Sprinkler contractors need a 4-inch shut-off valve for fire mains: a grooved-end butterfly valve with a geared handwheel operator, a position flag and tamper switches. It stands fully open for years, indoors or in the rain. It must close slowly enough not to hammer the pipework, stay where it is left, show its position from across a yard, and tell the fire panel and a local bell when somebody starts to close it. Water may come from either side.

The maker is a valve works with an iron foundry and a small machine shop. Its gear hobber feeds only across the face of a gear, never radially into it. Sales are put at 4,000 a year.

| Need | Target or limit |
|---|---|
| Pipe ends | AWWA C606, 4 inch: 114.3 mm outside; groove 109.6 to 110.1 mm across, 9.5 mm wide, 15.9 mm from the end |
| End to end | 116 mm, within 1 mm, to replace valves in place |
| Operator mounting | ISO 5211 F07 (four 9 mm holes on a 70 mm circle), 14 mm square drive |
| Pressure | 20.7 bar working, shut tight both ways; 41.4 bar shell test |
| Wheel effort at full pressure | 150 N at most |
| Turns, open to shut | 8 to 15 |
| Misuse | 350 N on the rim at either end of travel, no lasting damage |
| Travel | 90 degrees, within 1 degree, both ends adjustable |
| Tamper signal | Both contacts change within two turns from open |
| Debris | A 30 mm ball passes either side of the open disc |
| Height above pipe axis | 275 mm at most |
| Couplings | Reach 85 mm from the pipe axis; operator and wheel stay clear |
| Mass | 12 kg at most, for one fitter on a ladder |
| Works cost | 140 US dollars at most |

# The design

**What the water and the hand do**

Shut at 20.7 bar, the disc carries 7,238 mm² (96 mm across) × 2.07 MPa = 15 kN, or 7.5 kN on each stem. Bearing friction takes 15 kN × 0.1 × 9 mm = 13.5 N·m. Rubber squeezed against the seat takes much more, so I design for 70 N·m at the stem, to be tested.

The misuse case is 350 N on a rim whose middle lies 53.5 mm from its axis: 18.7 N·m, taken as 19. Every piece from wheel to stop must bear that.

**Choices that shape the valve**

| Question | Taken | Alternative | Why it loses |
|---|---|---|---|
| Where the rubber sits | Bonded to the disc | Sleeve in the body | Grooved ends have no flange faces to clamp a sleeve's lips |
| Seat | Epoxy-coated body iron | Stainless ring | Another machined, sealed piece against the cost limit |
| Disc support | Two stems with a gap between them | One stem right through | A 32 mm hub over the whole height, plus rubber, leaves 48 − 18.5 = 29.5 mm for the 30 mm ball |
| Gearing | Worm | Spur gears | Eight turns need 32:1: two stages, and a brake to hold the disc |
| Driven gear | Segment | Full wheel | Adds (10,400 − 4,100) mm² × 18 mm of steel, 0.9 kg, and fills the space for stops and switches |
| Switches | Beside the gear's hub | Box on top | 28 mm of switches and fixings plus a 5.5 mm lid makes 280 mm; the limit is 275 |

**A disc that seals at its rim and its hubs**

The rubber rim is 97 mm across in a 96 mm seat, a squeeze of 0.5 mm all round. The seat has flats 92 mm apart at the stem holes, and the rubber over the hubs presses on these at every angle. The iron web is 15 mm thick in the middle and about 6 mm at the rim.

The upper stem drives the disc by a 14 mm square; the lower one is only a pivot. Both are 18 mm in diameter. With 7.5 kN taken at the middle of the upper socket, 20 mm from the bush, bending is 150 N·m / 567 mm³ = 265 MPa, well within hardened 420 stainless. The 15 mm lower bush sees 7,500 / (18 × 15) = 28 MPa on average, which suits PTFE-lined bronze.

Two O-rings on the upper stem run in the reamed bore of a brass nut. A collar under that nut keeps the stem in if the operator is taken off. Bushes, collar and nut stack up to a flange face 130 mm above the pipe axis.

**Forty-four to one, and no way back**

A single-start worm on 44 teeth gives 11 turns. Module 2.5 on a 40 mm worm gives a lead angle of 3.6 degrees, which holds while thread friction stays above about 0.06.

At a friction of 0.1, each newton of worm thrust costs 3.4 N·mm in the thread, 0.9 at the thrust face and 0.4 in the bushes: 4.7 in all. Seating needs 70 / 0.055 = 1,270 N of thrust, so 6.0 N·m, or 112 N on the rim.

At 19 N·m the thrust is 4.0 kN. I size for 4.2 kN, which is 230 N·m at the gear. Then:

- the stem's square carries 230,000 / (0.208 × 13.94³) = 408 MPa in shear, against a yield of about 720;
- a stop post carries 6.4 kN × 17 mm / 675 mm³ = 161 MPa, against 320;
- the 4 mm wheel pin carries 1,591 N / 12.3 mm² = 129 MPa on each shear plane.

The hobber cannot cut a throated wheel. The teeth are therefore plain helical ones that touch the worm at a point, and bronze or iron would be crushed there. Segment and worm are 42CrMo4 with induction-hardened teeth and thread.

**Stops and switches that can be set with the drive working**

The worm runs in two lugs of the lower housing. With the cover off, the wheel still moves the disc while the two stop screws and the switch bracket are set.

A cam on the gear's hub presses both switch rollers at full open. Two turns swing it 16.4 degrees. Its rounded tip then stands 6.4 mm from the free rollers' centres, where contact needs 5.9 mm.

**Keeping rain out where the shaft crosses the seam**

The housing splits at the worm's axis. The 2 mm gasket lies in a 1.6 mm channel, so the halves meet metal to metal. It has to stop at the shaft: its ends butt on the long bush and its O-ring, held by tabs in pockets, with sealant in the corners.

**Making 4,000 a year**

| Pieces | Material | Process | What it asks of the shape |
|---|---|---|---|
| Body | Ductile iron | Sand cast, milled, epoxy coated | Flange overhangs the grooves, so ends are circle-milled; 0.12 mm allowed for coat |
| Disc core | Ductile iron | Sand cast, drilled, broached | Parting in the web's plane; chip room below the square |
| Disc skin | EPDM | Moulded on the core | Even 2.5 to 3 mm |
| Stems, worm shaft | 420 stainless | Turned, hardened, ground, the upper stem's squares too | Lead-ins for seals |
| Sealing nut, plug | Brass | Turned | Thread reliefs that hold O-rings |
| Housing, cover | Ductile iron | Sand cast, milled, powder coated | Open toward the seam, 2 degrees of draft |
| Gear segment | 42CrMo4 | Cast, turned, hobbed, broached, hardened | Hob runs straight across |
| Worm | 42CrMo4 | Turned, hardened, bore ground | Bevelled thread ends |
| Worm bushes | Phosphor bronze | Turned | Bore and seat in one chucking |
| Handwheel, flag | Cast iron | Sand cast, drilled, coated | Draft, even sections |
| Switch bracket | DC01 steel | Laser cut, tapped, plated | Flat |
| Gasket, insulator | NBR, PET film | Die cut | Flat |

Bought: stem bushes, O-rings, thrust washer, microswitches, gland and reducer, leads, earth lug, pins, screws, nuts and washers.

**Order of assembly**

1. Press the stem bushes into the coated body. Slide in the disc, then fit lower stem and plug, upper stem and sealing nut. Test for pressure.
2. Set the housing, with its bushes, on the flange. Lower the segment onto the square, which centres the housing, and bolt up.
3. Lay worm and thrust washer between the lugs, slide the shaft through, and pin worm and wheel.
4. Fit earth lug, bracket, stops, switches and gland. Set stops and trip point by the wheel. Driven onto the open stop, the disc must stand 89.4 degrees from shut, so that its play lies evenly about 90.
5. Fit gasket, sealant, cover and flag.

**Check against the brief**

- Pipe ends: met as drawn. The coated groove is 109.94 mm across against 110.1 at most, so the tolerances of milling and coat must share 0.16 mm.
- End to end: met, 116.2 mm coated.
- Operator mounting: holes and square met. The sealing nut's hexagon stands 6.5 mm above the flange, so another operator needs a recess there.
- Pressure: to be tested. The thinnest pipe wall, 4.35 mm under the groove, sees 4.14 × 50.5 / 4.35 = 48 MPa hoop stress on test.
- Wheel effort: 112 N by calculation; to be tested with the real seat torque.
- Turns: met, 11. Closing in under 5 seconds, which NFPA 13 forbids, would take over 132 turns a minute; the fastest closing by hand must be timed.
- Position: not shown. The flag turns with the disc, 52 mm wide from one side and 12.5 mm from the other; it must be tried by eye across a yard.
- Staying put: to be tested under vibration.
- Misuse: not shown. The stresses above are within yield. Tooth contact is the closest, at an estimated 2,250 MPa against first yield near 2,550; to be tested. But at a friction of 0.06 the same 19 N·m gives 5.7 kN of thrust and about 2,490 MPa, too close for an estimate. Friction must be measured and the sum redone before release; a thicker worm would lower it.
- Travel: met by geometry. The screws set both ends with the disc driven onto its stop, but flow can swing the open disc through the play in the two squares. With 0.15 mm in each, that would be about 3 degrees. The stem's squares are therefore ground to leave at most 0.06 mm, which gives 3 × 0.06 / 0.15 = 1.2 degrees, or 0.6 either side of 90 with the open stop set to the middle of the play. This costs a grinding pass on the stem and closer gauging.
- Tamper signal: met by geometry; trip point set on each valve.
- Debris: met, 35 mm against 30.
- Height: met, 247 mm against 275.
- Couplings: met. The wheel's underside is 99 mm from the pipe axis.
- Mass: met, 10.6 kg against 12.
- Cost: not costed. The coated seat, cast iron pieces and existing hobber serve it. A priced parts list must be set against the 140 dollars before release.
- Rain: to be tested, as is the seat torque after long standing open.

Weak spots still open: the wheel pin is no overload fuse, so a bar on the wheel dents the teeth first; it must become one that bears 19 N·m but shears before they dent. The gasket's sealant must be renewed whenever the cover comes off, and the cover must be marked so. The seat is only as good as its coating; if that wears through in repeated closing, the stainless ring must come in.

design.py (build123d, millimetres) builds the pieces and their assembly, and ends with product, the parts list, where each made piece names the folder of its shop programs. Its other words: bodies: what moves as one, the first standing still; joins: how the copies of a body hold; joints: a tree, each at 0 in the pose drawn; holds_by: the pair that keeps a setting, or hand, or load; stops: copies that meet at the end of a range; couples: gears, screws, belts and cables; followers: pushed along until they touch; cables: drawn only; order: each copy with the way it comes from, and how far; show: about six seconds of the product at work; stands: false if it is held, hung or bolted down; mounted: what a wall, door or bench holds; part_of: the larger machine; in_place: wound, tied or threaded where it sits; yearly: how many are made in a year; spec: the ratings, loads, sizes and flows of such a product. Part 1 of 2:

FILE: design.py
"""Grooved 4-inch butterfly valve with worm gear operator, flag and tamper switches."""
from math import acos, atan, cos, degrees, pi, radians, sin, tan

from build123d import *


POSE, TRAVEL = 20, 90
DRAFT = 2

# Body: origin where the stem crosses the pipe's axis, pipe along y
COAT = 0.12  # epoxy inside and out, on seat, hub flats and O-ring seats too; only the threads and bush seats are plugged
LENGTH, END_D, GROOVE_D, GROOVE_W, GASKET_SEAT = 116, 114.3, 109.7, 9.5, 15.9  # ends to AWWA C606, 4 inch: coated, the groove is just under its 110.1
BARREL_D, BARREL_END_D, BORE_D, END_CHAMFER = 122, 119, 101, 0.8
BARREL_L = LENGTH - 2 * (GASKET_SEAT + GROOVE_W) - (BARREL_END_D - END_D)
SEAT_D, SEAT_FLATS, SEAT_L, SEAT_RAMP, SEAT_CORNER = 96, 92, 30, 8, 12  # as coated
AXIS_Z, NECK_H, NECK_AF, NECK_D, NECK_ROUND = 95, 130, 35, 34.5, 8
FLANGE_D, FLANGE_T, BOLT_CIRCLE, BOLT_HOLE = 88, 13, 70, 9  # bolt circle to ISO 5211 F07
BOLT_XY = BOLT_CIRCLE / 2 * cos(radians(45))
PADS = [(-1, 91, 15, 17, 4.5), (1, 87, 15, 27, 4.5), (-1, -68, 14, 16, 1.5)]  # for cast marks: side, z, width, height, rise
NAME_PAD = (52, 15, 62, 8)  # length, height, radius of its face, degrees below the axis
STEM_BORE, LAND_BORE, BUSH_FROM = 20, 18.5, 49  # the bushes are pressed against a shoulder beside the waterway
CAP_THREAD, CAP_PITCH, CAP_TAPPED, CAP_DRILLED = 24, 1.5, 26, 28.5
CAP_D, CAP_HEAD, CAP_RECESS, CAP_RELIEF, CAP_L = 28, 3, 3.5, 3, 20  # head, relief and shank of sealing nut and plug
RELIEF_D, CAP_SEAT_D, LEAD_IN = 21.8, 25, 0.5  # each relief holds an O-ring 21.5 x 2

# Disc and stems
SQUEEZE, RUBBER, RIM_RUBBER = 0.5, 2.5, 3
DISC_R = SEAT_D / 2 + SQUEEZE
WEB_T, WEB_EDGE, DRIVE_HUB_D, PIVOT_HUB_D, DRIVE_NOSE, PIVOT_NOSE = 15, 5, 32, 28, 3, 8
HUB_TOP = SEAT_FLATS / 2 + SQUEEZE - RIM_RUBBER
STEM_D, PLAY, SQUARE_PLAY, CENTRE_HOLE = 18, 0.06, 0.06, 4  # the squares are ground, as flow swings the open disc through their play
NECK_BUSH_L, BOSS_BUSH_L, BUSH_GRIP, SKIN_HOLE = 25, 15, 0.05, 21
SQUARE, STEM_PROUD = 14, 30  # square to ISO 5211
SQUARE_FROM, SQUARE_TO, CHIP_ROOM, PIVOT_TO = 38, 14, 4, 22  # sockets, from the disc's centre
SEAL_D, STEM_RINGS, STEM_GROOVE_D, RING_GROOVE_W = STEM_D - 0.2, (112, 119), 14.8, 2.8  # two O-rings 14.5 x 2 run in the sealing nut's bore
COLLAR_D, COLLAR_TOP, COLLAR_L = 21.5, NECK_H - CAP_RECESS - CAP_L - 0.2, 4
PLUG_L, PLUG_NOSE_D, PLUG_KEY, PLUG_KEY_DEPTH = 30, STEM_BORE - 0.2, 10, 8
NUT_FLATS, NUT_HEX_H = 24, 7  # the hexagon stands above the flange, in the housing's bore
PULLER = (8, 1.2, 12, 15)  # M8 in the lower stem's end, to draw it out

# Worm gear, left-handed so that clockwise closes
MODULE, TEETH, WORM_D, PRESSURE, BACKLASH, GEAR_W = 2.5, 44, 40, 20, 0.25, 18
LEAD, LEAD_ANGLE = pi * MODULE, degrees(atan(MODULE / WORM_D))
GEAR_R = MODULE * TEETH / 2
WORM_Y, WORM_RISE = GEAR_R + WORM_D / 2, 30
WORM_Z, WORM_TURN = AXIS_Z + NECK_H + WORM_RISE, 90 + (TRAVEL / 2 - POSE) * TEETH
WORM_L, WORM_BEVEL, WORM_HUB_D, WORM_FROM, WORM_TO, WORM_PIN_X, WORM_PIN_D = 27, 5, 24, -15.5, 24, 19, 5
FLANK, HALF_OPEN = 12, Rot(0, 0, TRAVEL / 2)  # the segment reaches so far past a quarter circle
GEAR_HUB_D, JOURNAL_D, SPINDLE_D = 34, 30, 20
GEAR_FOOT, GEAR_SEAT, GEAR_SHOULDER, SPINDLE_RING, SPINDLE_TOP = -20, -10, 17, 30.5, 46  # from the worm's level
SPINDLE_GROOVE_D = 16.8  # for an O-ring 16.5 x 2
GEAR_SOCKET, SPINDLE_FLAT, FLAT_L = 21, 8.5, 11.5
CAM_R, CAM_W, CAM_TOP = 21, 7, 14

# Gearbox: origin on the stem at the worm's level
WALL, ROOM_DEPTH, BOX_END_WALL = 5.5, 24.5, 6.5
SEAM, SEAM_W = 0.8, 1.5  # the gap that shows is a rebate round the cover; behind it the halves meet metal to metal
GASKET_T, GASKET_W, CHANNEL_DEPTH, CHANNEL_W = 2, 3, 1.6, 5  # the gasket lies in a channel of the housing
CHANNEL = [(-39, 20), (54, 20), (54, 90), (38, 106), (-22, 106), (-39, 90)]  # its way from the drum round the worm
# A tab across each end of the gasket bears on the back wall of a pocket, and holds that end pressed on the long bush and its O-ring
TAB_L, TAB_BACK, POCKET_W, BUTT_SQUEEZE = 9, 13.5, 4, 0.5  # the back wall is measured from the worm's axis
POCKETS = [(CHANNEL[0][0], WORM_Y + side * (TAB_BACK - POCKET_W / 2)) for side in (-1, 1)]
DRUM_R, DRUM_FRONT, DRUM_CORNER, DRUM_STEP = 67, 57, 16, 3
BOX_FROM, BOX_TO, BOX_BACK = -22, 32, 106
EAR_R, HOUSING_LIP, COVER_LIP, LIP_BEND, SPOT_D, SPOT_DEPTH = 9.5, 9, 7.5, 18, 15.5, 0.5
EARS = [(-64, -54), (64, -54), (54, 102), (-38, 102)]
BOSS_D, BOSS_FROM, BOSS_TO = 29, -68, 50
SHAFT_D, SEAT_BORE, THRUST_D, THRUST_T, WASHER_T, END_PLAY = 12, 16, 24, 3, 1.5, 0.1  # the short bush's flange and a washer take the thrust
THRUST_FROM, THRUST_TO = WORM_FROM - WASHER_T - END_PLAY, WORM_TO + THRUST_T + END_PLAY
THRUST_W, THRUST_DEPTH, THRUST_CORNER = 38, 13, 6.5
# The bushes are pressed into two lugs of the housing, so the gear works, and stops and switches are set, with the cover off
LUG_FROM, LUG_TO, LUG_R, LUG_W, LUG_BORE, LUG_BORE_END, REAMER_ROOM = -31, 45, 13, 24, 14, 40, 1
HOOD_GAP, HOOD_CORNER = 2, 10  # the cover's hood over the lugs
HOOD_DEPTH = LUG_R + HOOD_GAP
BUSH_D, LONG_BUSH_SEAT, SHORT_BUSH, SHAFT_END = LUG_BORE + 0.03, 13.5, 12, 39
SLEEVE_D, SLEEVE_L = SEAT_BORE - 0.2, 33  # the long bush runs on through the split boss
SHAFT_RING_X, SHAFT_GROOVE_D, SHAFT_GROOVE_W = -54, 9.6, 2.1  # for an O-ring 9.5 x 1.5
BUSH_RING, BUSH_GROOVE_D = LUG_FROM - CHANNEL[0][0], 13.6  # for an O-ring 13 x 1.5 round the long bush, between the gasket's ends
JOURNAL_RING, JOURNAL_GROOVE_D = -16, 33.2  # for an O-ring 30 x 2 round the gear's journal
BEARING_BOSS_D, RIB_HUB_D, RIB_W, RIB_TOP, COVER_BOSS_D, COVER_BOSS_TOP = 39, 46, 18, -12, 34, 34
COVER_SEAT = GEAR_SHOULDER + 3 * END_PLAY
BOLT_TAPPED, BOLT_DRILLED = 12, 14.5
STOP_X, STOP_Z, POST_FROM, POST_TO, POST_W, POST_FACE, POST_TOP = 36, 5, 17, 29, 18, -4, 14  # stop screws under the cover
GLAND_Y, GLAND_Z, GLAND_PAD_W, GLAND_THREAD, GLAND_PITCH = -64, -13.5, 35, 20, 1.5
GLAND_WASHER_T, REDUCER_T, EARTH_LUG_T = 2.5, 5, 0.8
M8_WASHER_T, M4_WASHER_T, M3_WASHER_T = 2, 0.9, 0.8  # spring washers to DIN 127

# Switches of miniature size, holes 22.2 x 10.3, and the earth point
SWITCH = (27.8, 15.9, 10.3)
SWITCH_AT, SWITCH_HOLES = (-7, -35.4), [(-11.1, 5.15), (11.1, -5.15)]
PIVOT, ROLLER, ROLLER_D = (-10, 10), (7, 14.5), 4.8
BRACKET_T, BRACKET_SCREWS, PAD_D, INSULATOR_T = 3, [(-26, -40), (26, -40)], 14, 0.5
BRACKET_BAR_W, BRACKET_SLOT = 9, (6, 4.5)  # the bracket slides 1 each way to set the trip point, short of bottoming the levers
SWITCH_SCREWS = [(SWITCH_AT[0] + x, SWITCH_AT[1] + y) for x, y in SWITCH_HOLES]
SWITCH_Z = GEAR_SEAT + BRACKET_T + INSULATOR_T
EARTH_Y, EARTH_Z, EARTH_W, M4_TAPPED, M4_DRILLED = -30, -17, 10, 8.5, 10

# Handwheel: origin on the hub's outer face, z toward the gearbox
WHEEL_X, WHEEL_D, RIM_D, RIM_Z = -117, 122, 15, 1.5
WHEEL_HUB_D, WHEEL_NECK_D, WHEEL_HUB_L = 38, 31, 32
WHEEL_PIN_Z, WHEEL_PIN_D = 22, 4  # a drive pin in double shear, and no overload fuse: 130 MPa at a hand's full 19 N m, elastic to 31 N m
SPOKES, SPOKE_ANGLE, SPOKE_W, SPOKE_T = 3, 30, 19, 9  # spokes lie in the rim's plane

# Flag: origin under its boss
FLAG_Z, FLAG_H, FLAG_FOOT, FLAG_TOP = 35, 52, (52, 12.5), (45, 10)
FLAG_BOSS_D, FLAG_BOSS_H, FLAG_SCREW_Z = 36, 17, 6
FLAG_FLAT, FLAG_CORNER = SPINDLE_FLAT + 0.4, 3.5  # its bore is a D, so that it goes on one way only

UP, DOWN = (Align.CENTER, Align.CENTER, Align.MIN), (Align.CENTER, Align.CENTER, Align.MAX)


def turned(points):
    """A solid of revolution about z from (radius, z) corners."""
    with BuildPart() as part:
        with BuildSketch(Plane.XZ):
            Polygon(*points, align=None)
        revolve(axis=Axis.Z)
    return part.part


def drilled(d, depth, point=140):
    """A blind hole from z = 0 downward, with the drill's point."""
    return turned([(0, 0), (0, -depth - d / 2 / tan(radians(point / 2))), (d / 2, -depth), (d / 2, 0)])


def tapped(d, pitch, depth, drill_depth):
    return turned([(0, 0), (0, -depth), (d / 2, -depth), (d / 2, 0)]) + drilled(d - pitch, drill_depth)


def seal_mouth(d, depth):
    """A bore from z = 0 downward, with a 30 degree lead-in for an O-ring."""
    slope = tan(radians(30))
    return turned([(0, 1), (d / 2 + LEAD_IN + slope, 1), (d / 2, -LEAD_IN / slope), (d / 2, -depth), (0, -depth)])


def ring_groove(r, z, d, w=RING_GROOVE_W):
    return [(r, z - w / 2), (d / 2, z - w / 2), (d / 2, z + w / 2), (r, z + w / 2)]


# ---------------------------------------------------------------- valve
def body_casting(stock=0):
    """The outside of the body, with stock on the faces that are machined."""
    with BuildPart() as body:
        with BuildSketch():
            with BuildLine():
                crown = ThreePointArc((BARREL_END_D / 2, -BARREL_L / 2), (BARREL_D / 2, 0), (BARREL_END_D / 2, BARREL_L / 2))
                r, y, shoulder = END_D / 2 + stock, LENGTH / 2 + stock, LENGTH / 2 - GASKET_SEAT - GROOVE_W
                Polyline(crown @ 1, (r, shoulder), (r, y), (0, y), (0, -y), (r, -y), (r, -shoulder), crown @ 0)
            make_face()
        revolve(axis=Axis.Y)
        with BuildSketch(Plane.XY.offset(-AXIS_Z - stock)) as neck:
            RegularPolygon(NECK_AF / 2, 8, major_radius=False, rotation=22.5)
            fillet(neck.vertices(), 2)
        extrude(amount=AXIS_Z + NECK_H)
        fillet([e for e in body.edges(Select.NEW) if abs(e.center().Y) < NECK_AF], 3)
        for side, z, width, height, rise in PADS:
            with BuildSketch(Plane((side * (NECK_AF / 2 - 2), 0, z), x_dir=(0, 1, 0), z_dir=(side, 0, 0))):
                RectangleRounded(width + 1, height + 1, 2.5)
            extrude(amount=rise + 2, taper=8)
        length, height, radius, drop = NAME_PAD
        with BuildSketch(Plane.YZ.rotated((0, -drop, 0)).offset(-BARREL_D / 2 + 4)):
            RectangleRounded(length + 2, height + 2, 3)
        pad = extrude(amount=-6, taper=15, mode=Mode.PRIVATE)
        add(pad & Cylinder(radius, BARREL_L, rotation=(90, 0, 0), mode=Mode.PRIVATE))
        with Locations((0, 0, NECK_H - FLANGE_T / 2)):
            Cylinder(FLANGE_D / 2, FLANGE_T + 2 * stock)
    return body.part


def waterway(length=LENGTH):
    """The cored bore, which narrows to the seat land."""
    land, ramp = SEAT_FLATS / 2 - 1.5, SEAT_L / 2 + SEAT_RAMP
    half = [(0, -length / 2), (BORE_D / 2, -length / 2), (BORE_D / 2, -ramp), (land, -SEAT_L / 2 + 2)]
    return turned(half + [(r, -y) for r, y in reversed(half)]).rotate(Axis.X, 90)


def seat_outline():
    """Round, with a flat about each stem hole for the disc's hubs to seal on."""
    with BuildSketch() as seat:
        Circle(SEAT_D / 2 + COAT)
        Rectangle(2 * SEAT_D, SEAT_FLATS + 2 * COAT, mode=Mode.INTERSECT)
        fillet([v for v in seat.vertices() if abs(v.Y) > 1], SEAT_CORNER)
    return seat.sketch


def make_body():
    with BuildPart() as body:
        add(body_casting())
        add(waterway(), mode=Mode.SUBTRACT)
        with BuildSketch(Plane.XZ):
            add(seat_outline())
        extrude(amount=LENGTH / 2, both=True, mode=Mode.SUBTRACT)
        r, y = END_D / 2, LENGTH / 2
        for end in (Plane.XZ, -Plane.XZ):
            with Locations(end):
                groove = y - GASKET_SEAT
                add(turned([(GROOVE_D / 2, groove - GROOVE_W), (r + 1, groove - GROOVE_W), (r + 1, groove), (GROOVE_D / 2, groove)]), mode=Mode.SUBTRACT)
                add(turned([(r + 1, y - 1 - END_CHAMFER), (r + 1, y), (r - END_CHAMFER, y)]), mode=Mode.SUBTRACT)
        under = NECK_H - FLANGE_T
        add(turned([(NECK_D / 2, under - NECK_ROUND), (FLANGE_D / 2, under - NECK_ROUND), (FLANGE_D / 2, under), (NECK_D / 2, under)]), mode=Mode.SUBTRACT)
        Cylinder(LAND_BORE / 2, 3 * NECK_H, mode=Mode.SUBTRACT)
        for end, height in ((Plane.XY, NECK_H), (-Plane.XY, AXIS_Z)):
            with Locations(end.offset(height)):
                Cylinder(STEM_BORE / 2, height - BUSH_FROM, align=DOWN, mode=Mode.SUBTRACT)
                add(tapped(CAP_THREAD, CAP_PITCH, CAP_TAPPED, CAP_DRILLED), mode=Mode.SUBTRACT)
                Cylinder(CAP_D / 2 + 0.25, CAP_RECESS, align=DOWN, mode=Mode.SUBTRACT)
                with Locations((0, 0, -CAP_RECESS)):
                    add(seal_mouth(CAP_SEAT_D, CAP_RELIEF), mode=Mode.SUBTRACT)
        with Locations((0, 0, NECK_H)), PolarLocations(BOLT_CIRCLE / 2, 4, 45):
            Cylinder(BOLT_HOLE / 2, FLANGE_T, align=DOWN, mode=Mode.SUBTRACT)
    return body.part


def disc_form(skin=0, rim=0):
    """A lens across y with a hub toward each stem, all within a ball that is flat at both hubs."""
    mid, edge, crown = WEB_T / 2 + skin, WEB_EDGE / 2 + skin, PIVOT_HUB_D / 2
    with BuildPart() as disc:
        with BuildSketch():
            Polygon((0, -mid), (crown, -mid), (SEAT_D / 2 + 1, -edge), (SEAT_D / 2 + 1, edge), (crown, mid), (0, mid), align=None)
        revolve(axis=Axis.Y)
        for end, d, nose in ((Plane.XY, DRIVE_HUB_D, DRIVE_NOSE), (-Plane.XY, PIVOT_HUB_D, PIVOT_NOSE)):
            with Locations(end), Locations(Rot(0, 0, 90)):
                add(turned([(0, nose - skin), (4, nose - skin), (d / 2 + skin, nose + 12 - skin / 2), (d / 2 + skin, SEAT_D), (0, SEAT_D)]))
        Sphere(DISC_R - RIM_RUBBER + rim, mode=Mode.INTERSECT)
        Box(2 * SEAT_D, SEAT_D, 2 * (HUB_TOP + rim), mode=Mode.INTERSECT)
    return disc.part


def make_disc_core():
    with BuildPart() as core:
        add(disc_form())
        with Locations((0, 0, HUB_TOP)):
            add(drilled(STEM_D, HUB_TOP - SQUARE_FROM, 118), mode=Mode.SUBTRACT)
            add(drilled(SQUARE + 0.5, HUB_TOP - SQUARE_TO + CHIP_ROOM, 118), mode=Mode.SUBTRACT)
            Box(SQUARE, SQUARE, HUB_TOP - SQUARE_TO, align=DOWN, mode=Mode.SUBTRACT)
        with Locations((-Plane.XY).offset(HUB_TOP)):
            add(drilled(STEM_D, HUB_TOP - PIVOT_TO, 118), mode=Mode.SUBTRACT)
    return core.part


def make_disc_skin():
    with BuildPart() as skin:
        add(disc_form(RUBBER, RIM_RUBBER))
        add(disc_form(), mode=Mode.SUBTRACT)
        with Locations(Plane.XY.offset(SQUARE_FROM), (-Plane.XY).offset(SQUARE_FROM)):
            Cylinder(SKIN_HOLE / 2, DISC_R, align=UP, mode=Mode.SUBTRACT)
    return skin.part


STEM_FOOT, STEM_TOP = SQUARE_TO + 1, NECK_H + STEM_PROUD
SQUARE_TOP, SQUARE_FOOT = SQUARE_FROM + 0.5, NECK_H + WORM_RISE + GEAR_FOOT - 2  # where the two squares end


def make_upper_stem():
    r, top, collar, low = (STEM_D - PLAY) / 2, SEAL_D / 2, COLLAR_D / 2, COLLAR_TOP - COLLAR_L
    grooves = [corner for z in STEM_RINGS for corner in ring_groove(top, z, STEM_GROOVE_D)]
    with BuildPart() as stem:
        add(turned([(0, STEM_FOOT + CENTRE_HOLE), (CENTRE_HOLE * tan(radians(30)), STEM_FOOT), (r - 1.5, STEM_FOOT), (r, STEM_FOOT + 1.5), (r, low), (collar, low),
                    (collar, COLLAR_TOP), (top, COLLAR_TOP), *grooves, (top, STEM_TOP - 1.5), (top - 1.5, STEM_TOP), (0, STEM_TOP)]))
        for z, way in ((SQUARE_TOP, -1), (SQUARE_FOOT, 1)):
            with BuildSketch(Plane.XY.offset(z)):
                Circle(STEM_D)
                Rectangle(SQUARE - SQUARE_PLAY, SQUARE - SQUARE_PLAY, mode=Mode.SUBTRACT)
            extrude(amount=way * STEM_PROUD, mode=Mode.SUBTRACT)
    return stem.part


PLUG_TOP = -AXIS_Z + CAP_RECESS - CAP_HEAD + PLUG_L
PIVOT_L = -PIVOT_TO - PLUG_TOP


def make_lower_stem():
    r = (STEM_D - PLAY) / 2
    with BuildPart() as stem:
        add(turned([(0, 0), (r - 1, 0), (r, 1), (r, PIVOT_L - 1), (r - 1, PIVOT_L), (0, PIVOT_L)]))
        with Locations(-Plane.XY):
            add(tapped(*PULLER), mode=Mode.SUBTRACT)
    return stem.part


def cap_outline():
    """Head, thread relief and thread of sealing nut and plug, from the head's face at z = 0 upward."""
    r, relief, end = CAP_THREAD / 2, RELIEF_D / 2, CAP_HEAD + CAP_L
    return [(CAP_D / 2, 0), (CAP_D / 2, CAP_HEAD), (relief, CAP_HEAD), (relief, CAP_HEAD + CAP_RELIEF), (r, CAP_HEAD + CAP_RELIEF), (r, end - 1), (r - 1, end)]


def make_sealing_nut():
    with BuildPart() as nut:
        add(turned([(0, 0), *cap_outline(), (0, CAP_HEAD + CAP_L)]))
        with BuildSketch():
            RegularPolygon(NUT_FLATS / 2, 6, major_radius=False)
        extrude(amount=-NUT_HEX_H)
        with Locations((0, 0, CAP_HEAD + CAP_L)):
            add(seal_mouth(STEM_D, CAP_L + CAP_HEAD + NUT_HEX_H), mode=Mode.SUBTRACT)
    return nut.part


def make_plug():
    r = PLUG_NOSE_D / 2
    with BuildPart() as plug:
        add(turned([(0, 0), *cap_outline(), (r, CAP_HEAD + CAP_L), (r, PLUG_L - 0.5), (r - 0.5, PLUG_L), (0, PLUG_L)]))
        with BuildSketch():
            RegularPolygon(PLUG_KEY / 2, 6, major_radius=False)
        extrude(amount=PLUG_KEY_DEPTH, mode=Mode.SUBTRACT)
        with Locations(-Plane.XY):
            add(drilled(PLUG_KEY + 0.2, PLUG_KEY_DEPTH + 2), mode=Mode.SUBTRACT)
    return plug.part


# ---------------------------------------------------------------- gearbox
def lip_outline(more=0):
    """The bolting lip that both halves share."""
    with BuildSketch() as lip:
        Polygon(*EARS[:2], (EARS[1][0], LIP_BEND), *EARS[2:], (EARS[0][0], LIP_BEND), align=None)
        fillet(lip.vertices().filter_by_position(Axis.Y, 0, 2 * LIP_BEND), DRUM_R)
        offset(amount=EAR_R + more)
    return lip.sketch


def drum_outline(inset=0):
    with BuildSketch() as drum:
        Circle(DRUM_R - inset)
        with Locations((0, inset - DRUM_FRONT)):
            Rectangle(3 * DRUM_R, 3 * DRUM_R, align=(Align.CENTER, Align.MIN), mode=Mode.INTERSECT)
        fillet(drum.vertices().group_by(Axis.Y)[0], DRUM_CORNER - inset)
    return drum.sketch


def box_outline(inset=0, end=0):
    """The worm's box, which reaches into the drum."""
    with BuildSketch() as box:
        with Locations((BOX_FROM + end, DRUM_R / 2)):
            RectangleRounded(BOX_TO - BOX_FROM - 2 * end, BOX_BACK - inset - DRUM_R / 2, 4.5, align=Align.MIN)
    return box.sketch


def room_outline():
    with BuildSketch() as room:
        add(drum_outline(WALL))
        add(box_outline(WALL, BOX_END_WALL))
        fillet(room.vertices().filter_by_position(Axis.Y, DRUM_R / 2 + 5, DRUM_R - 1), 3)
    return room.sketch

def hood_outline(inset=0):
    with BuildSketch() as hood:
        with Locations((LUG_FROM - HOOD_GAP - WALL + inset, DRUM_R / 3)):
            reach = HOOD_GAP + WALL - inset
            RectangleRounded(LUG_TO - LUG_FROM + 2 * reach, WORM_Y + LUG_R + reach - DRUM_R / 3, HOOD_CORNER - inset, align=Align.MIN)
    return hood.sketch

def channel_line(more=0):
    """The middle of the gasket's channel, which passes inside the ears."""
    with BuildSketch() as line:
        add(drum_outline())
        Polygon(*CHANNEL, align=None)
        fillet([v for v in line.vertices() if v.Y > CHANNEL[0][1]], 6)
        if more:
            offset(amount=more)
    return line.sketch


def channel_band(width):
    return channel_line(width / 2) - channel_line(-width / 2)


def drafted(outline, start, end, edge=0):
    """An outline drawn from z = start to z = end with draft, its far edge rounded."""
    face = outline.face().moved(Pos(0, 0, start))
    solid = Solid.extrude_taper(face if face.normal_at().Z * (end - start) > 0 else -face, (0, 0, end - start), DRAFT)
    return solid.fillet(edge, solid.edges().group_by(Axis.Z)[-1 if end > start else 0]) if edge else solid


def shell(side, lip, step, stock):
    """What housing (side -1) and cover (side 1) have in common, as cast."""
    rim, under, base = -side * stock, side * (lip + SPOT_DEPTH), side * (WORM_RISE + (stock if step else 0))
    with BuildPart() as half:
        add(drafted(drum_outline(), rim, side * (WORM_RISE - step), 3))
        add(drafted(box_outline(), rim, base, 0 if step else 3))
        if step:
            add(drafted(drum_outline(WALL - 1), rim, base))
        else:
            add(drafted(hood_outline(), rim, HOOD_DEPTH + WALL, 3))
            fillet(half.edges(Select.NEW), 2)
        add(drafted(lip_outline(stock * tan(radians(DRAFT))), rim, under, 1.5))
        fillet(half.faces().filter_by_position(Axis.Z, under - 0.01, under + 0.01).filter_by(Plane.XY)[0].inner_wires()[0].edges(), 2.5)
        with BuildSketch(Plane((0, WORM_Y, 0))) as boss:
            Polygon((BOSS_FROM - 0.5, 0), (BOSS_TO + 0.5, 0), (BOSS_TO, BOSS_D / 2), (BOSS_FROM, BOSS_D / 2), align=None)
            fillet(boss.vertices().group_by(Axis.Y)[-1], 2)
        revolve(axis=Axis((0, WORM_Y, 0), (1, 0, 0)))
        split(bisect_by=Plane.XY.offset(rim), keep=Keep.TOP if side > 0 else Keep.BOTTOM)
        add(drafted(room_outline(), rim, side * ROOM_DEPTH, 3), mode=Mode.SUBTRACT)
    return half.part


def thrust_outline():
    with BuildSketch() as pocket, Locations(((THRUST_FROM + THRUST_TO) / 2, WORM_Y)):
        RectangleRounded(THRUST_TO - THRUST_FROM, THRUST_W, THRUST_CORNER)
    return pocket.sketch


def lugs_outline(more=0):
    with BuildSketch() as lugs, Locations(((LUG_FROM + LUG_TO) / 2, WORM_Y)):
        Rectangle(LUG_TO - LUG_FROM + 2 * more, LUG_W + 2 * more)
    return lugs.sketch


def seam_cuts(side, lip):
    """The half seat round the long bush, and the holes and spot faces in the ears."""
    with BuildPart() as cuts:
        with Locations(Pos(LUG_FROM, WORM_Y) * Rot(0, 90, 0)):
            Cylinder(SEAT_BORE / 2, LUG_FROM - BOSS_FROM + 1, align=DOWN)
        with Locations(*EARS), Locations(Plane.XY if side > 0 else -Plane.XY):
            add(turned([(0, 0), (BOLT_HOLE / 2, 0), (BOLT_HOLE / 2, lip), (SPOT_D / 2, lip), (SPOT_D / 2, lip + 3), (0, lip + 3)]))
    return cuts.part


def housing_casting(stock=0):
    floor, corner = Plane.XY.offset(-ROOM_DEPTH - 1), BOLT_XY - RIB_W / 2 - 2
    with BuildSketch() as pad, Locations((0, GLAND_Y - 1 - stock)):
        RectangleRounded(GLAND_PAD_W, -GLAND_Y - DRUM_FRONT + WALL + stock, 2, align=(Align.CENTER, Align.MIN))
    with BuildSketch() as post, Locations((0, -(POST_FROM + POST_TO) / 2 - 1)):
        RectangleRounded(POST_W, POST_TO - POST_FROM + 3, 3)
    with BuildPart() as housing:
        add(shell(-1, HOUSING_LIP, DRUM_STEP, stock))
        add(drafted(pad.sketch, stock, 2 - WORM_RISE))
        with BuildSketch(Plane((0, WORM_Y, 0))):
            for a, b in ((LUG_FROM - 1.5, THRUST_FROM + 2), (THRUST_TO - 2, LUG_TO + 1.5)):
                Polygon((a - 0.4, 0), (b + 0.4, 0), (b, LUG_R), (a, LUG_R), align=None)
        revolve(axis=Axis((0, WORM_Y, 0), (1, 0, 0)), revolution_arc=180)
        with BuildSketch(floor) as ribs:  # they take the flange bolts; the front ones fill the corners
            Circle(RIB_HUB_D / 2)
            with PolarLocations(BOLT_CIRCLE / 4, 2, 45, 180):
                SlotCenterToCenter(BOLT_CIRCLE / 2, RIB_W)
            with Locations((corner, -corner), Location((-corner, -corner), -90)):
                Rectangle(DRUM_R, DRUM_R, align=(Align.MIN, Align.MAX))
            fillet([v for v in ribs.vertices() if abs(Vector(v).length - RIB_HUB_D / 2) < 0.01], 4)
            add(drum_outline(WALL / 2), mode=Mode.INTERSECT)
        extrude(amount=RIB_TOP - floor.origin.Z, taper=DRAFT)
        fillet(housing.edges(Select.NEW), 2)
        with GridLocations(2 * STOP_X, 1, 2, 1):
            add(drafted(post.sketch, RIB_TOP - 1, POST_TOP, 2))
        fillet(housing.edges(Select.NEW), 2)
        with BuildSketch(Plane.XY.offset(RIB_TOP - 1)):
            Circle(BEARING_BOSS_D / 2)
            with Locations(*BRACKET_SCREWS):
                Circle(PAD_D / 2)
        extrude(amount=GEAR_SEAT + stock - RIB_TOP + 1, taper=DRAFT)
        with BuildSketch(floor):
            SlotCenterPoint((0, EARTH_Y / 2), (0, EARTH_Y), EARTH_W)
        extrude(amount=EARTH_Z + 1.5 - floor.origin.Z, taper=DRAFT)
    return housing.part


def make_housing():
    with BuildPart() as housing:
        add(housing_casting())
        extrude(lugs_outline(4) - lugs_outline(), amount=LUG_R, mode=Mode.SUBTRACT)
        extrude(thrust_outline(), amount=THRUST_DEPTH, both=True, mode=Mode.SUBTRACT)
        with BuildSketch():
            add(channel_band(CHANNEL_W))
            with Locations(*POCKETS):
                SlotCenterToCenter(TAB_L, POCKET_W)
        extrude(amount=-CHANNEL_DEPTH, mode=Mode.SUBTRACT)
        add(seam_cuts(-1, HOUSING_LIP), mode=Mode.SUBTRACT)
        with Locations(Pos(LUG_BORE_END, WORM_Y) * Rot(0, 90, 0)):
            Cylinder(LUG_BORE / 2, LUG_BORE_END - LUG_FROM + 1, align=DOWN, mode=Mode.SUBTRACT)
            Cylinder(LUG_BORE / 2 - 0.15, REAMER_ROOM, align=UP, mode=Mode.SUBTRACT)
        Cylinder(JOURNAL_D / 2, 3 * WORM_RISE, mode=Mode.SUBTRACT)
        with Locations((0, 0, JOURNAL_RING)):
            Cylinder(JOURNAL_GROOVE_D / 2, RING_GROOVE_W, mode=Mode.SUBTRACT)
        with Locations((-Plane.XY).offset(WORM_RISE)), PolarLocations(BOLT_CIRCLE / 2, 4, 45):
            add(tapped(8, 1.2, BOLT_TAPPED, BOLT_DRILLED), mode=Mode.SUBTRACT)
        with Locations(*[(x, y, GEAR_SEAT) for x, y in BRACKET_SCREWS], (0, EARTH_Y, EARTH_Z)):
            add(tapped(4, 0.7, M4_TAPPED, M4_DRILLED), mode=Mode.SUBTRACT)
        with Locations(Plane.XZ.offset(-GLAND_Y)):
            Box(2 * GLAND_PAD_W, 3 * WORM_RISE, 5, align=UP, mode=Mode.SUBTRACT)
            with Locations((0, GLAND_Z)):
                Cylinder(GLAND_THREAD / 2, 16, align=DOWN, mode=Mode.SUBTRACT)
        with Locations(Plane.XZ.offset(POST_TO)), Locations((-STOP_X, STOP_Z), (STOP_X, STOP_Z)):
            Cylinder(4, POST_TO, align=DOWN, mode=Mode.SUBTRACT)
            with Locations((0, POST_FACE - STOP_Z)):
                Box(POST_W, 2 * POST_TOP, 3, align=(Align.CENTER, Align.MIN, Align.MIN), mode=Mode.SUBTRACT)
        with BuildSketch(Plane.XY.offset(EARTH_Z)):
            SlotCenterPoint((0, EARTH_Y - 3), (0, EARTH_Y), EARTH_W)
        extrude(amount=3, mode=Mode.SUBTRACT)
    return housing.part


def cover_casting(stock=0):
    r = COVER_BOSS_D / 2
    with BuildPart() as cover:
        add(shell(1, COVER_LIP, 0, stock))
        add(turned([(0, COVER_SEAT - stock), (r, COVER_SEAT - stock), (r + 0.4, ROOM_DEPTH + 2), (r, COVER_BOSS_TOP + stock), (0, COVER_BOSS_TOP + stock)]))
        fillet(cover.edges(Select.NEW), 2.5)
        add(drafted(hood_outline(WALL), -stock, HOOD_DEPTH, 3), mode=Mode.SUBTRACT)
    return cover.part


def make_cover():
    with BuildPart() as cover:
        add(cover_casting())
        add(seam_cuts(1, COVER_LIP), mode=Mode.SUBTRACT)
        with BuildSketch():
            add(lip_outline(BOSS_D))
            add(lip_outline(-SEAM_W), mode=Mode.SUBTRACT)
        extrude(amount=SEAM, mode=Mode.SUBTRACT)
        with Locations((-Plane.XY).offset(-COVER_SEAT)):
            CounterSinkHole(SPINDLE_D / 2, SPINDLE_D / 2 + 1, WORM_RISE, 90)
    return cover.part


def gasket_outline():
    with BuildSketch() as gasket:
        add(channel_band(GASKET_W))
        with Locations((CHANNEL[0][0], WORM_Y)):  # its ends butt on the long bush and its O-ring
            Rectangle(CHANNEL_W, SLEEVE_D - 2 * BUTT_SQUEEZE, mode=Mode.SUBTRACT)
            with GridLocations(1, 2 * TAB_BACK - GASKET_W, 1, 2):
                RectangleRounded(TAB_L, GASKET_W, 0.5)
    return gasket.sketch


def make_gasket():
    return extrude(gasket_outline(), amount=GASKET_T)


def gear_casting(stock=0):
    """Built as it stands with the valve half open: the teeth lie about +y."""
    with BuildSketch() as sector:
        with Locations(HALF_OPEN * Pos(-FLANK, -FLANK)):
            RectangleRounded(3 * GEAR_R, 3 * GEAR_R, FLANK, align=Align.MIN)
        Circle(GEAR_R + MODULE + stock + 0.4, mode=Mode.INTERSECT)
    with BuildSketch() as cam, PolarLocations(CAM_R / 2, 1, 270 - TRAVEL / 2):
        SlotOverall(CAM_R, CAM_W)
    with BuildPart() as gear:
        for side in (1, -1):
            add(drafted(sector.sketch, 0, side * GEAR_W / 2))
            add(drafted(cam.sketch, 0, CAM_TOP if side > 0 else -GEAR_W / 2))
        hub, foot, top = GEAR_HUB_D / 2, JOURNAL_D / 2 + stock, SPINDLE_D / 2 + stock
        add(turned([(0, GEAR_FOOT - stock), (foot, GEAR_FOOT - stock), (foot + stock / 5, GEAR_SEAT - stock), (hub, GEAR_SEAT - stock), (hub + 0.6, 0), (hub, GEAR_SHOULDER + stock),
                    (top + 2 * stock + 0.1, GEAR_SHOULDER + stock), (top + stock / 2, GEAR_SHOULDER + 2.5 * stock + 0.1), (top, SPINDLE_TOP + stock), (0, SPINDLE_TOP + stock)]))
        fillet([e for e in gear.edges(Select.NEW) if abs(e.center().Z - GEAR_W / 2) < 0.01 and e.length > CAM_W], 2)
    return gear.part


def tooth_gap():
    # The hob cuts only across the face, so the teeth are helical and not throated; both they and the worm are hardened for that point contact
    base, root, tip = GEAR_R * cos(radians(PRESSURE)), GEAR_R - 1.25 * MODULE, GEAR_R + MODULE + 0.5
    involute = lambda r: tan(acos(base / r)) - acos(base / r)
    half = lambda r: (LEAD / 2 + BACKLASH) / 2 / GEAR_R + involute(r) - involute(GEAR_R)
    flank = [(r * sin(half(r)), r * cos(half(r))) for r in (root + (tip - root) * k / 5 for k in range(6))]
    with BuildSketch() as gap:
        with BuildLine():
            Spline(*flank)
            Spline(*[(-x, y) for x, y in flank])
            for x, y in (flank[0], flank[-1]):
                Line((x, y), (-x, y))
        make_face()
    reach = GEAR_W / 2 + 1
    twist = degrees(reach * tan(radians(LEAD_ANGLE)) / GEAR_R)
    return Solid.make_loft([gap.wire().moved(Pos(0, 0, side * reach) * Rot(0, 0, -side * twist)) for side in (-1, 1)])


def make_gear():
    top = (SPINDLE_D - PLAY) / 2
    with BuildPart() as gear:
        add(gear_casting())
        add(turned([(0, GEAR_FOOT), (JOURNAL_D / 2 - 0.8, GEAR_FOOT), ((JOURNAL_D - PLAY) / 2, GEAR_FOOT + 0.8), ((JOURNAL_D - PLAY) / 2, GEAR_SEAT), (GEAR_R + MODULE, GEAR_SEAT),
                    (GEAR_R + MODULE, GEAR_SHOULDER), (top, GEAR_SHOULDER), *ring_groove(top, SPINDLE_RING, SPINDLE_GROOVE_D), (top, SPINDLE_TOP - 1), (top - 1, SPINDLE_TOP), (0, SPINDLE_TOP)]), mode=Mode.INTERSECT)
        gap = tooth_gap()
        add([gap.rotate(Axis.Z, k * 360 / TEETH) for k in range(-7, 8)], mode=Mode.SUBTRACT)
        with Locations(HALF_OPEN * (-Plane.XY).offset(-GEAR_FOOT).location):
            add(drilled(SQUARE + 0.5, GEAR_SOCKET + CHIP_ROOM), mode=Mode.SUBTRACT)
            Box(SQUARE, SQUARE, GEAR_SOCKET, align=DOWN, mode=Mode.SUBTRACT)
        with Locations(HALF_OPEN * Pos(0, SPINDLE_FLAT, SPINDLE_TOP)):
            Box(SPINDLE_D, 5, FLAT_L, align=(Align.CENTER, Align.MIN, Align.MAX), mode=Mode.SUBTRACT)
    return gear.part


WORM_TIP, WORM_ROOT = WORM_D / 2 + MODULE, WORM_D / 2 - 1.2 * MODULE


def make_worm():
    half = lambda r: LEAD / 4 + (r - WORM_D / 2) * tan(radians(PRESSURE))
    hub, end = WORM_HUB_D / 2, WORM_L / 2
    with BuildSketch(Plane.XZ) as section:
        Polygon((WORM_ROOT, -half(WORM_ROOT)), (WORM_TIP + 0.5, -half(WORM_TIP + 0.5)), (WORM_TIP + 0.5, half(WORM_TIP + 0.5)), (WORM_ROOT, half(WORM_ROOT)), align=None)
    groove = sweep(section.sketch, Helix(LEAD, LEAD, WORM_D / 2, lefthand=True), is_frenet=True)
    with BuildPart() as worm:
        add(turned([(SHAFT_D / 2, WORM_FROM), (hub, WORM_FROM), (hub, -end), (WORM_ROOT - 0.5, -end), (WORM_TIP, WORM_BEVEL - end), (WORM_TIP, end - WORM_BEVEL), (WORM_ROOT - 0.5, end),
                    (hub, end), (hub, WORM_TO), (SHAFT_D / 2, WORM_TO)]).rotate(Axis.Z, 45))
        for k in range(-3, 3):
            add(groove.moved(Pos(0, 0, k * LEAD)), mode=Mode.SUBTRACT)
        with Locations((0, 0, WORM_PIN_X)):
            Cylinder(WORM_PIN_D / 2, 2 * WORM_HUB_D, rotation=(0, 90, 0), mode=Mode.SUBTRACT)
    return worm.part


def make_worm_shaft():
    r = (SHAFT_D - PLAY) / 2
    with BuildPart() as shaft:
        add(turned([(0, WHEEL_X), (r - 0.5, WHEEL_X), (r, WHEEL_X + 0.5), *ring_groove(r, SHAFT_RING_X, SHAFT_GROOVE_D, SHAFT_GROOVE_W), (r, SHAFT_END - 0.5), (r - 0.5, SHAFT_END), (0, SHAFT_END)]))
        for z, d in ((WHEEL_X + WHEEL_PIN_Z, WHEEL_PIN_D), (WORM_PIN_X, WORM_PIN_D)):
            with Locations((0, 0, z)):
                Cylinder(d / 2, 2 * SHAFT_D, rotation=(0, 90, 0), mode=Mode.SUBTRACT)
    return shaft.part


def worm_bush(start, end, outside):
    """A bush whose seat is pressed in from z = start up to a shoulder at z = 0; outside is what follows it, up to z = end."""
    bore, r, way = SHAFT_D / 2, BUSH_D / 2, 1 if end > start else -1
    return turned([(bore, start + way * 0.5), (bore + 0.5, start), (r - 0.4, start), (r, start + way * 0.4), (r, 0), *outside, (bore + 0.5, end), (bore, end - way * 0.5)])


def make_long_bush():
    r = SLEEVE_D / 2
    return worm_bush(-LONG_BUSH_SEAT, SLEEVE_L, [(r, 0), *ring_groove(r, BUSH_RING, BUSH_GROOVE_D, SHAFT_GROOVE_W), (r, SLEEVE_L)])


def make_short_bush():
    return worm_bush(SHORT_BUSH, -THRUST_T, [(THRUST_D / 2, 0), (THRUST_D / 2, -THRUST_T)])


def wheel_casting():
    ring, hub_r, neck_r = (WHEEL_D - RIM_D) / 2, WHEEL_HUB_D / 2, WHEEL_NECK_D / 2
    with BuildPart() as wheel:
        with Locations((0, 0, RIM_Z)):
            Torus(ring, RIM_D / 2, rotation=(0, 0, 90))
        with BuildSketch(Plane.XZ) as hub:
            Polygon((0, 0), (hub_r - 0.5, 0), (hub_r, RIM_Z), (hub_r - 0.5, SPOKE_T + 5), (neck_r + 0.5, SPOKE_T + 8), (neck_r, WHEEL_HUB_L), (0, WHEEL_HUB_L), align=None)
            fillet([v for v in hub.vertices() if v.X > 1 and v.Y > SPOKE_T], 2)
        revolve(axis=Axis.Z)
        for x, front, edge in ((neck_r - 3, RIM_Z - 0.6, 0.8), (ring, SPOKE_T / 2, 3)):
            with BuildSketch(Plane((x, 0, RIM_Z), x_dir=(0, 1, 0), z_dir=(1, 0, 0))) as section:
                w, back = SPOKE_W / 2, SPOKE_T - front
                Polygon((w, 0), (w - back / 8, back), (back / 8 - w, back), (-w, 0), (front / 8 - w, -front), (w - front / 8, -front), align=None)
                fillet(section.vertices().group_by(Axis.Y)[-1], 3)
                fillet(section.vertices().group_by(Axis.Y)[0], edge)
        spoke = loft(mode=Mode.PRIVATE)
        with PolarLocations(0, SPOKES, SPOKE_ANGLE):
            add(spoke)
        fillet([e for e in wheel.edges(Select.NEW) if e.center().length > ring / 2], 2)
    return wheel.part


def make_handwheel():
    with BuildPart() as wheel:
        add(wheel_casting())
        Cylinder(SHAFT_D / 2, 3 * WHEEL_HUB_L, mode=Mode.SUBTRACT)
        with Locations((0, 0, WHEEL_PIN_Z)):
            Cylinder(WHEEL_PIN_D / 2, WHEEL_HUB_D, rotation=(0, 90, 0), mode=Mode.SUBTRACT)
    return wheel.part


def flag_casting():
    with BuildPart() as flag:
        for z, size in ((0, FLAG_FOOT), (FLAG_H, FLAG_TOP)):
            with BuildSketch(Plane.XY.offset(z)):
                RectangleRounded(*size, 2)
        loft()
        fillet(flag.edges().group_by(Axis.Z)[-1], 1.5)
        with BuildSketch(Plane.XZ) as boss:
            Polygon((0, 0), (FLAG_BOSS_D / 2, 0), (FLAG_BOSS_D / 2 - 0.6, FLAG_BOSS_H), (0, FLAG_BOSS_H), align=None)
            fillet(boss.vertices().group_by(Axis.Y)[-1].sort_by(Axis.X)[-1], 3)
        revolve(axis=Axis.Z)
        fillet(flag.edges(Select.NEW).filter_by_position(Axis.Z, 1, FLAG_H), 2)
    return flag.part


def flag_socket():
    with BuildSketch() as socket:
        Circle(SPINDLE_D / 2)
        with Locations((0, FLAG_FLAT)):
            Rectangle(SPINDLE_D, SPINDLE_D, align=(Align.CENTER, Align.MIN), mode=Mode.SUBTRACT)
        fillet(socket.vertices().group_by(Axis.Y)[-1], FLAG_CORNER)
    return socket.sketch


def make_flag():
    with BuildPart() as flag:
        add(flag_casting())
        extrude(flag_socket(), amount=SPINDLE_TOP - FLAG_Z, mode=Mode.SUBTRACT)
        with Locations((0, 0, FLAG_SCREW_Z)):
            Cylinder(3, FLAG_BOSS_D, rotation=(-90, 0, 0), align=UP, mode=Mode.SUBTRACT)
    return flag.part


def bracket_outline():
    with BuildSketch() as plate:
        SlotCenterPoint((0, BRACKET_SCREWS[0][1]), BRACKET_SCREWS[1], BRACKET_BAR_W)
        with Locations(SWITCH_AT):
            RectangleRounded(SWITCH[0] + 3, SWITCH[1] + 3, 2.5)
        with Locations(*BRACKET_SCREWS):
            Circle(PAD_D / 2)
            SlotOverall(*BRACKET_SLOT, rotation=90, mode=Mode.SUBTRACT)
    return plate.sketch


def make_bracket():
    with BuildPart() as bracket:
        extrude(bracket_outline(), amount=BRACKET_T)
        with Locations(*SWITCH_SCREWS):
            Cylinder(1.5, 3 * BRACKET_T, mode=Mode.SUBTRACT)
    return bracket.part


INSULATOR = (SWITCH[0] + 1, SWITCH[1] + 4.5, 2)


def make_insulator():
    with BuildPart() as sheet:
        with BuildSketch():
            RectangleRounded(*INSULATOR)
            with Locations(*SWITCH_HOLES):
                Circle(1.6, mode=Mode.SUBTRACT)
        extrude(amount=INSULATOR_T)
    return sheet.part


# ---------------------------------------------------------------- bought parts
def sleeve(bore, d, length):
    return turned([(bore / 2, 0), (d / 2, 0), (d / 2, length), (bore / 2, length)])


def hexagon(flats, z, height, bore=0):
    with BuildPart() as part:
        with BuildSketch(Plane.XY.offset(z)):
            RegularPolygon(flats / 2, 6, major_radius=False)
        extrude(amount=height)
        r, edge = flats / 2 - 0.2, flats / 16
        add(turned([(bore / 2, z), (r, z), (r * 1.2, z + edge), (r * 1.2, z + height - edge), (r, z + height), (bore / 2, z + height)]), mode=Mode.INTERSECT)
    return part.part

def screw(d, length, head=None, key=0):
    """A shank below z = 0, under a head; key is a hexagon socket."""
    with BuildPart() as part:
        add(turned([(0, -length), (0.42 * d, -length), (d / 2, 0.08 * d - length), (d / 2, 0), (0, 0)]))
        if head:
            add(head)
        if key:
            with BuildSketch(part.faces().sort_by(Axis.Z)[-1]):
                RegularPolygon(key / 2, 6, major_radius=False)
            extrude(amount=-0.55 * d, mode=Mode.SUBTRACT)
    return part.part


def cap_screw(d, length, head, key):
    return screw(d, length, turned([(0, 0), (head / 2, 0), (head / 2, 0.9 * d), (head / 2 - 0.1 * d, d), (0, d)]), key)

def grooved_pin(d, length):
    # Ridges 0.25 over size beside the three grooves grip a drilled hole; they are drawn pressed back
    with BuildPart() as pin:
        add(turned([(0, 0), (d / 2 - 0.4, 0), (d / 2, 0.4), (d / 2, length - 0.4), (d / 2 - 0.4, length), (0, length)]))
        with BuildSketch(), PolarLocations(d / 2, 3):
            RegularPolygon(0.4, 3, rotation=180)
        extrude(amount=length, mode=Mode.SUBTRACT)
    return pin.part


def o_ring(bore, cord):
    return Torus((bore + cord) / 2, cord / 2)


def spring_washer(bore, d, thickness):
    return sleeve(bore, d, thickness) - Pos((bore + d) / 4, 0, thickness / 2) * Rot(20, 0, 0) * Box(d / 2, 0.3 * thickness, 2 * thickness)


def make_reducer():
    return hexagon(22, 0, REDUCER_T, 16) + Pos(0, 0, -10) * sleeve(16, GLAND_THREAD, 10)


def make_gland():
    with BuildPart() as gland:
        with BuildSketch(Plane.XZ) as dome:
            Polygon((5, -8), (8, -8), (8, 0), (10.8, 0), (10.8, 21), (5, 21), align=None)
            fillet(dome.vertices().group_by(Axis.Y)[-1].sort_by(Axis.X)[-1], 5)
        revolve(axis=Axis.Z)
        add([hexagon(22, 0, 3, 10), hexagon(22, 4, 10.5, 10)])
    return gland.part


TERMINALS = {"common": (3, -SWITCH[1] / 2 - 3), "closed": (SWITCH[0] / 2 + 6, 1), "open": (SWITCH[0] / 2 + 6, -4.5)}


def make_switch():
    with BuildPart() as switch:
        with BuildSketch():
            RectangleRounded(*SWITCH[:2], 2)
            with Locations((PIVOT[0], PIVOT[1] - 1)):
                RectangleRounded(5, 6, 1.5)
            with Locations(*SWITCH_HOLES):
                Circle(1.55, mode=Mode.SUBTRACT)
        extrude(amount=SWITCH[2])
        with Locations((0, 0, SWITCH[2] / 2)):
            with Locations((PIVOT[0], SWITCH[1] / 2)):
                Box(6, 6, 5, align=(Align.CENTER, Align.MIN, Align.CENTER), mode=Mode.SUBTRACT)
            with Locations(PIVOT):
                Cylinder(0.75, SWITCH[2])
            with Locations(TERMINALS["common"]):
                Box(0.5, 4, 4.8, align=(Align.CENTER, Align.MIN, Align.CENTER))
            with Locations(TERMINALS["closed"], TERMINALS["open"]):
                Box(7, 0.5, 4.8, align=(Align.MAX, Align.CENTER, Align.CENTER))
    return switch.part


def make_switch_lever():
    with BuildPart() as lever:
        with BuildSketch(Plane.XY.offset(SWITCH[2] / 2)):
            SlotCenterPoint([(a + b) / 2 for a, b in zip(PIVOT, ROLLER)], ROLLER, 0.6)
            with Locations(ROLLER):
                Circle(ROLLER_D / 2)
            with Locations(PIVOT):
                Circle(1.5)
                Circle(0.8, mode=Mode.SUBTRACT)
        extrude(amount=2.4, both=True)
    return lever.part


def make_earth_lug():
    return sleeve(4.3, 8, EARTH_LUG_T) + Pos(0, -7, EARTH_LUG_T / 2) * Box(3, 8, EARTH_LUG_T) + Pos(0, -11, 1.6) * Rot(90, 0, 0) * Cylinder(1.6, 6)


if __name__ == "__main__":
    pipe, box = Location((0, 0, AXIS_Z)), Location((0, 0, WORM_Z))
    disc, gear = pipe * Rot(0, 0, POSE), box * Rot(0, 0, POSE - TRAVEL / 2)
    seats = box * Pos(0, WORM_Y) * Rot(0, 90, 0)
    worm = seats * Rot(0, 0, WORM_TURN)
    flag = box * Pos(0, 0, FLAG_Z) * Rot(0, 0, POSE)
    front, flip = Rot(90, 0, 0), Rot(180, 0, 0)
    gland = box * Pos(0, GLAND_Y, GLAND_Z) * front
    bolts = [pipe * Pos(0, 0, NECK_H - FLANGE_T) * p * flip for p in PolarLocations(BOLT_CIRCLE / 2, 4, 45)]
    ears = [box * Pos(x, y, -HOUSING_LIP) * flip for x, y in EARS]
    stops = [box * Pos(x, 0, STOP_Z) * front for x in (STOP_X, -STOP_X)]
    switches = [box * Pos(*SWITCH_AT, SWITCH_Z + k * SWITCH[2]) for k in range(2)]
    long_bush = seats * Pos(0, 0, LUG_FROM) * flip
    m4_seats = [box * Pos(0, EARTH_Y, EARTH_Z + EARTH_LUG_T), *[box * Pos(x, y, GEAR_SEAT + BRACKET_T) for x, y in BRACKET_SCREWS]]
    m3_seats = [box * Pos(x, y, SWITCH_Z + 2 * SWITCH[2]) for x, y in SWITCH_SCREWS]
    bush, cap_ring, stem_ring, m4 = sleeve(STEM_D, STEM_BORE + BUSH_GRIP, NECK_BUSH_L), o_ring(21.5, 2), o_ring(14.5, 2), cap_screw(4, 8, 7, 3)
    m8_washer, m4_washer, m3_washer = spring_washer(8.2, 14.8, M8_WASHER_T), spring_washer(4.1, 7.6, M4_WASHER_T), spring_washer(3.1, 6.2, M3_WASHER_T)
    bolt, ear_screw, nut, thin_nut = screw(8, 25, hexagon(13, 0, 5.3)), cap_screw(8, 30, 13, 6), hexagon(13, 0, 6.8, 8), hexagon(13, 0, 4, 8)
    stop_screw, m3, switch, lever = screw(8, 25, key=4), cap_screw(3, 25, 5.5, 2.5), make_switch(), make_switch_lever()
    assembly = Compound(children=[
        pipe * make_body(),  # Body-1
        pipe * Pos(0, 0, -BUSH_FROM) * flip * sleeve(STEM_D, STEM_BORE + BUSH_GRIP, BOSS_BUSH_L),  # Boss bush-1
        *[pipe * Pos(0, 0, BUSH_FROM + k * NECK_BUSH_L) * bush for k in range(2)],  # Neck bush
        disc * make_disc_core(),  # Disc core-1
        disc * make_disc_skin(),  # Disc skin-1
        disc * make_upper_stem(),  # Upper stem-1
        disc * Pos(0, 0, PLUG_TOP) * make_lower_stem(),  # Lower stem-1
        pipe * Pos(0, 0, NECK_H - CAP_RECESS + CAP_HEAD) * flip * make_sealing_nut(),  # Sealing nut-1
        pipe * Pos(0, 0, PLUG_TOP - PLUG_L) * make_plug(),  # Plug-1
        pipe * Pos(0, 0, CAP_RECESS + CAP_RELIEF / 2 - AXIS_Z) * cap_ring,  # Plug O-ring-1
        pipe * Pos(0, 0, NECK_H - CAP_RECESS - CAP_RELIEF / 2) * cap_ring,  # Nut O-ring-1
        *[disc * Pos(0, 0, z) * stem_ring for z in STEM_RINGS],  # Stem O-ring
        box * make_housing(),  # Housing-1
        box * Pos(0, 0, JOURNAL_RING) * o_ring(JOURNAL_D, 2),  # Journal O-ring-1
        *[place * m8_washer for place in bolts + ears],  # M8 washer
        *[place * Pos(0, 0, M8_WASHER_T) * bolt for place in bolts],  # Flange bolt
        gear * make_gear(),  # Gear segment-1
        gear * Pos(0, 0, SPINDLE_RING) * o_ring(16.5, 2),  # Spindle O-ring-1
        worm * make_worm(),  # Worm-1
        worm * make_worm_shaft(),  # Worm shaft-1
        worm * Pos(-12, 0, WORM_PIN_X) * Rot(0, 90, 0) * grooved_pin(WORM_PIN_D, 24),  # Worm pin-1
        worm * Pos(0, 0, SHAFT_RING_X) * o_ring(9.5, 1.5),  # Shaft O-ring-1
        long_bush * make_long_bush(),  # Long bush-1
        long_bush * Pos(0, 0, BUSH_RING) * o_ring(13, 1.5),  # Bush O-ring-1
        seats * Pos(0, 0, THRUST_FROM) * sleeve(SHAFT_D + 0.1, THRUST_D, WASHER_T),  # Thrust washer-1
        seats * Pos(0, 0, THRUST_TO) * make_short_bush(),  # Short bush-1
        *[place * Pos(0, 0, FLANK + 25) * stop_screw for place in stops],  # Stop screw
        *[place * Pos(0, 0, POST_TO) * thin_nut for place in stops],  # Lock nut
        box * Pos(0, EARTH_Y, EARTH_Z) * make_earth_lug(),  # Earth lug-1
        box * Pos(0, 0, GEAR_SEAT) * make_bracket(),  # Switch bracket-1
        *[place * m4_washer for place in m4_seats],  # M4 washer
        *[place * Pos(0, 0, M4_WASHER_T) * m4 for place in m4_seats],  # M4 screw
        box * Pos(*SWITCH_AT, GEAR_SEAT + BRACKET_T) * make_insulator(),  # Insulator-1
        *[place * switch for place in switches],  # Switch
        *[place * lever for place in switches],  # Switch lever
        *[place * m3_washer for place in m3_seats],  # M3 washer
        *[place * Pos(0, 0, M3_WASHER_T) * m3 for place in m3_seats],  # Switch screw
        gland * sleeve(GLAND_THREAD + 0.2, 27, GLAND_WASHER_T),  # Gland washer-1
        gland * Pos(0, 0, GLAND_WASHER_T) * Rot(0, 0, 30) * make_reducer(),  # Reducer-1
        gland * Pos(0, 0, GLAND_WASHER_T + REDUCER_T) * Rot(0, 0, 30) * make_gland(),  # Cable gland-1
        box * Pos(0, 0, -CHANNEL_DEPTH) * make_gasket(),  # Gasket-1
        box * make_cover(),  # Cover-1
        *[box * Pos(x, y, COVER_LIP) * ear_screw for x, y in EARS],  # Cover screw
        *[place * Pos(0, 0, M8_WASHER_T) * nut for place in ears],  # Cover nut
        flag * make_flag(),  # Flag-1
        flag * Pos(0, SPINDLE_FLAT + 8, FLAG_SCREW_Z) * Rot(-90, 0, 0) * screw(6, 8, key=3),  # Flag screw-1
        worm * Pos(0, 0, WHEEL_X) * make_handwheel(),  # Handwheel-1
        worm * Pos(-15, 0, WHEEL_X + WHEEL_PIN_Z) * Rot(0, 90, 0) * grooved_pin(WHEEL_PIN_D, 30),  # Shear pin-1
    ])


def thread(male, d, pitch, start, end):
    return {"male": male, "d": d, "pitch": pitch, "from": [0, 0, start], "to": [0, 0, end]}


def copies(name, first, last):
    return [f"{name}-{k}" for k in range(first, last + 1)]
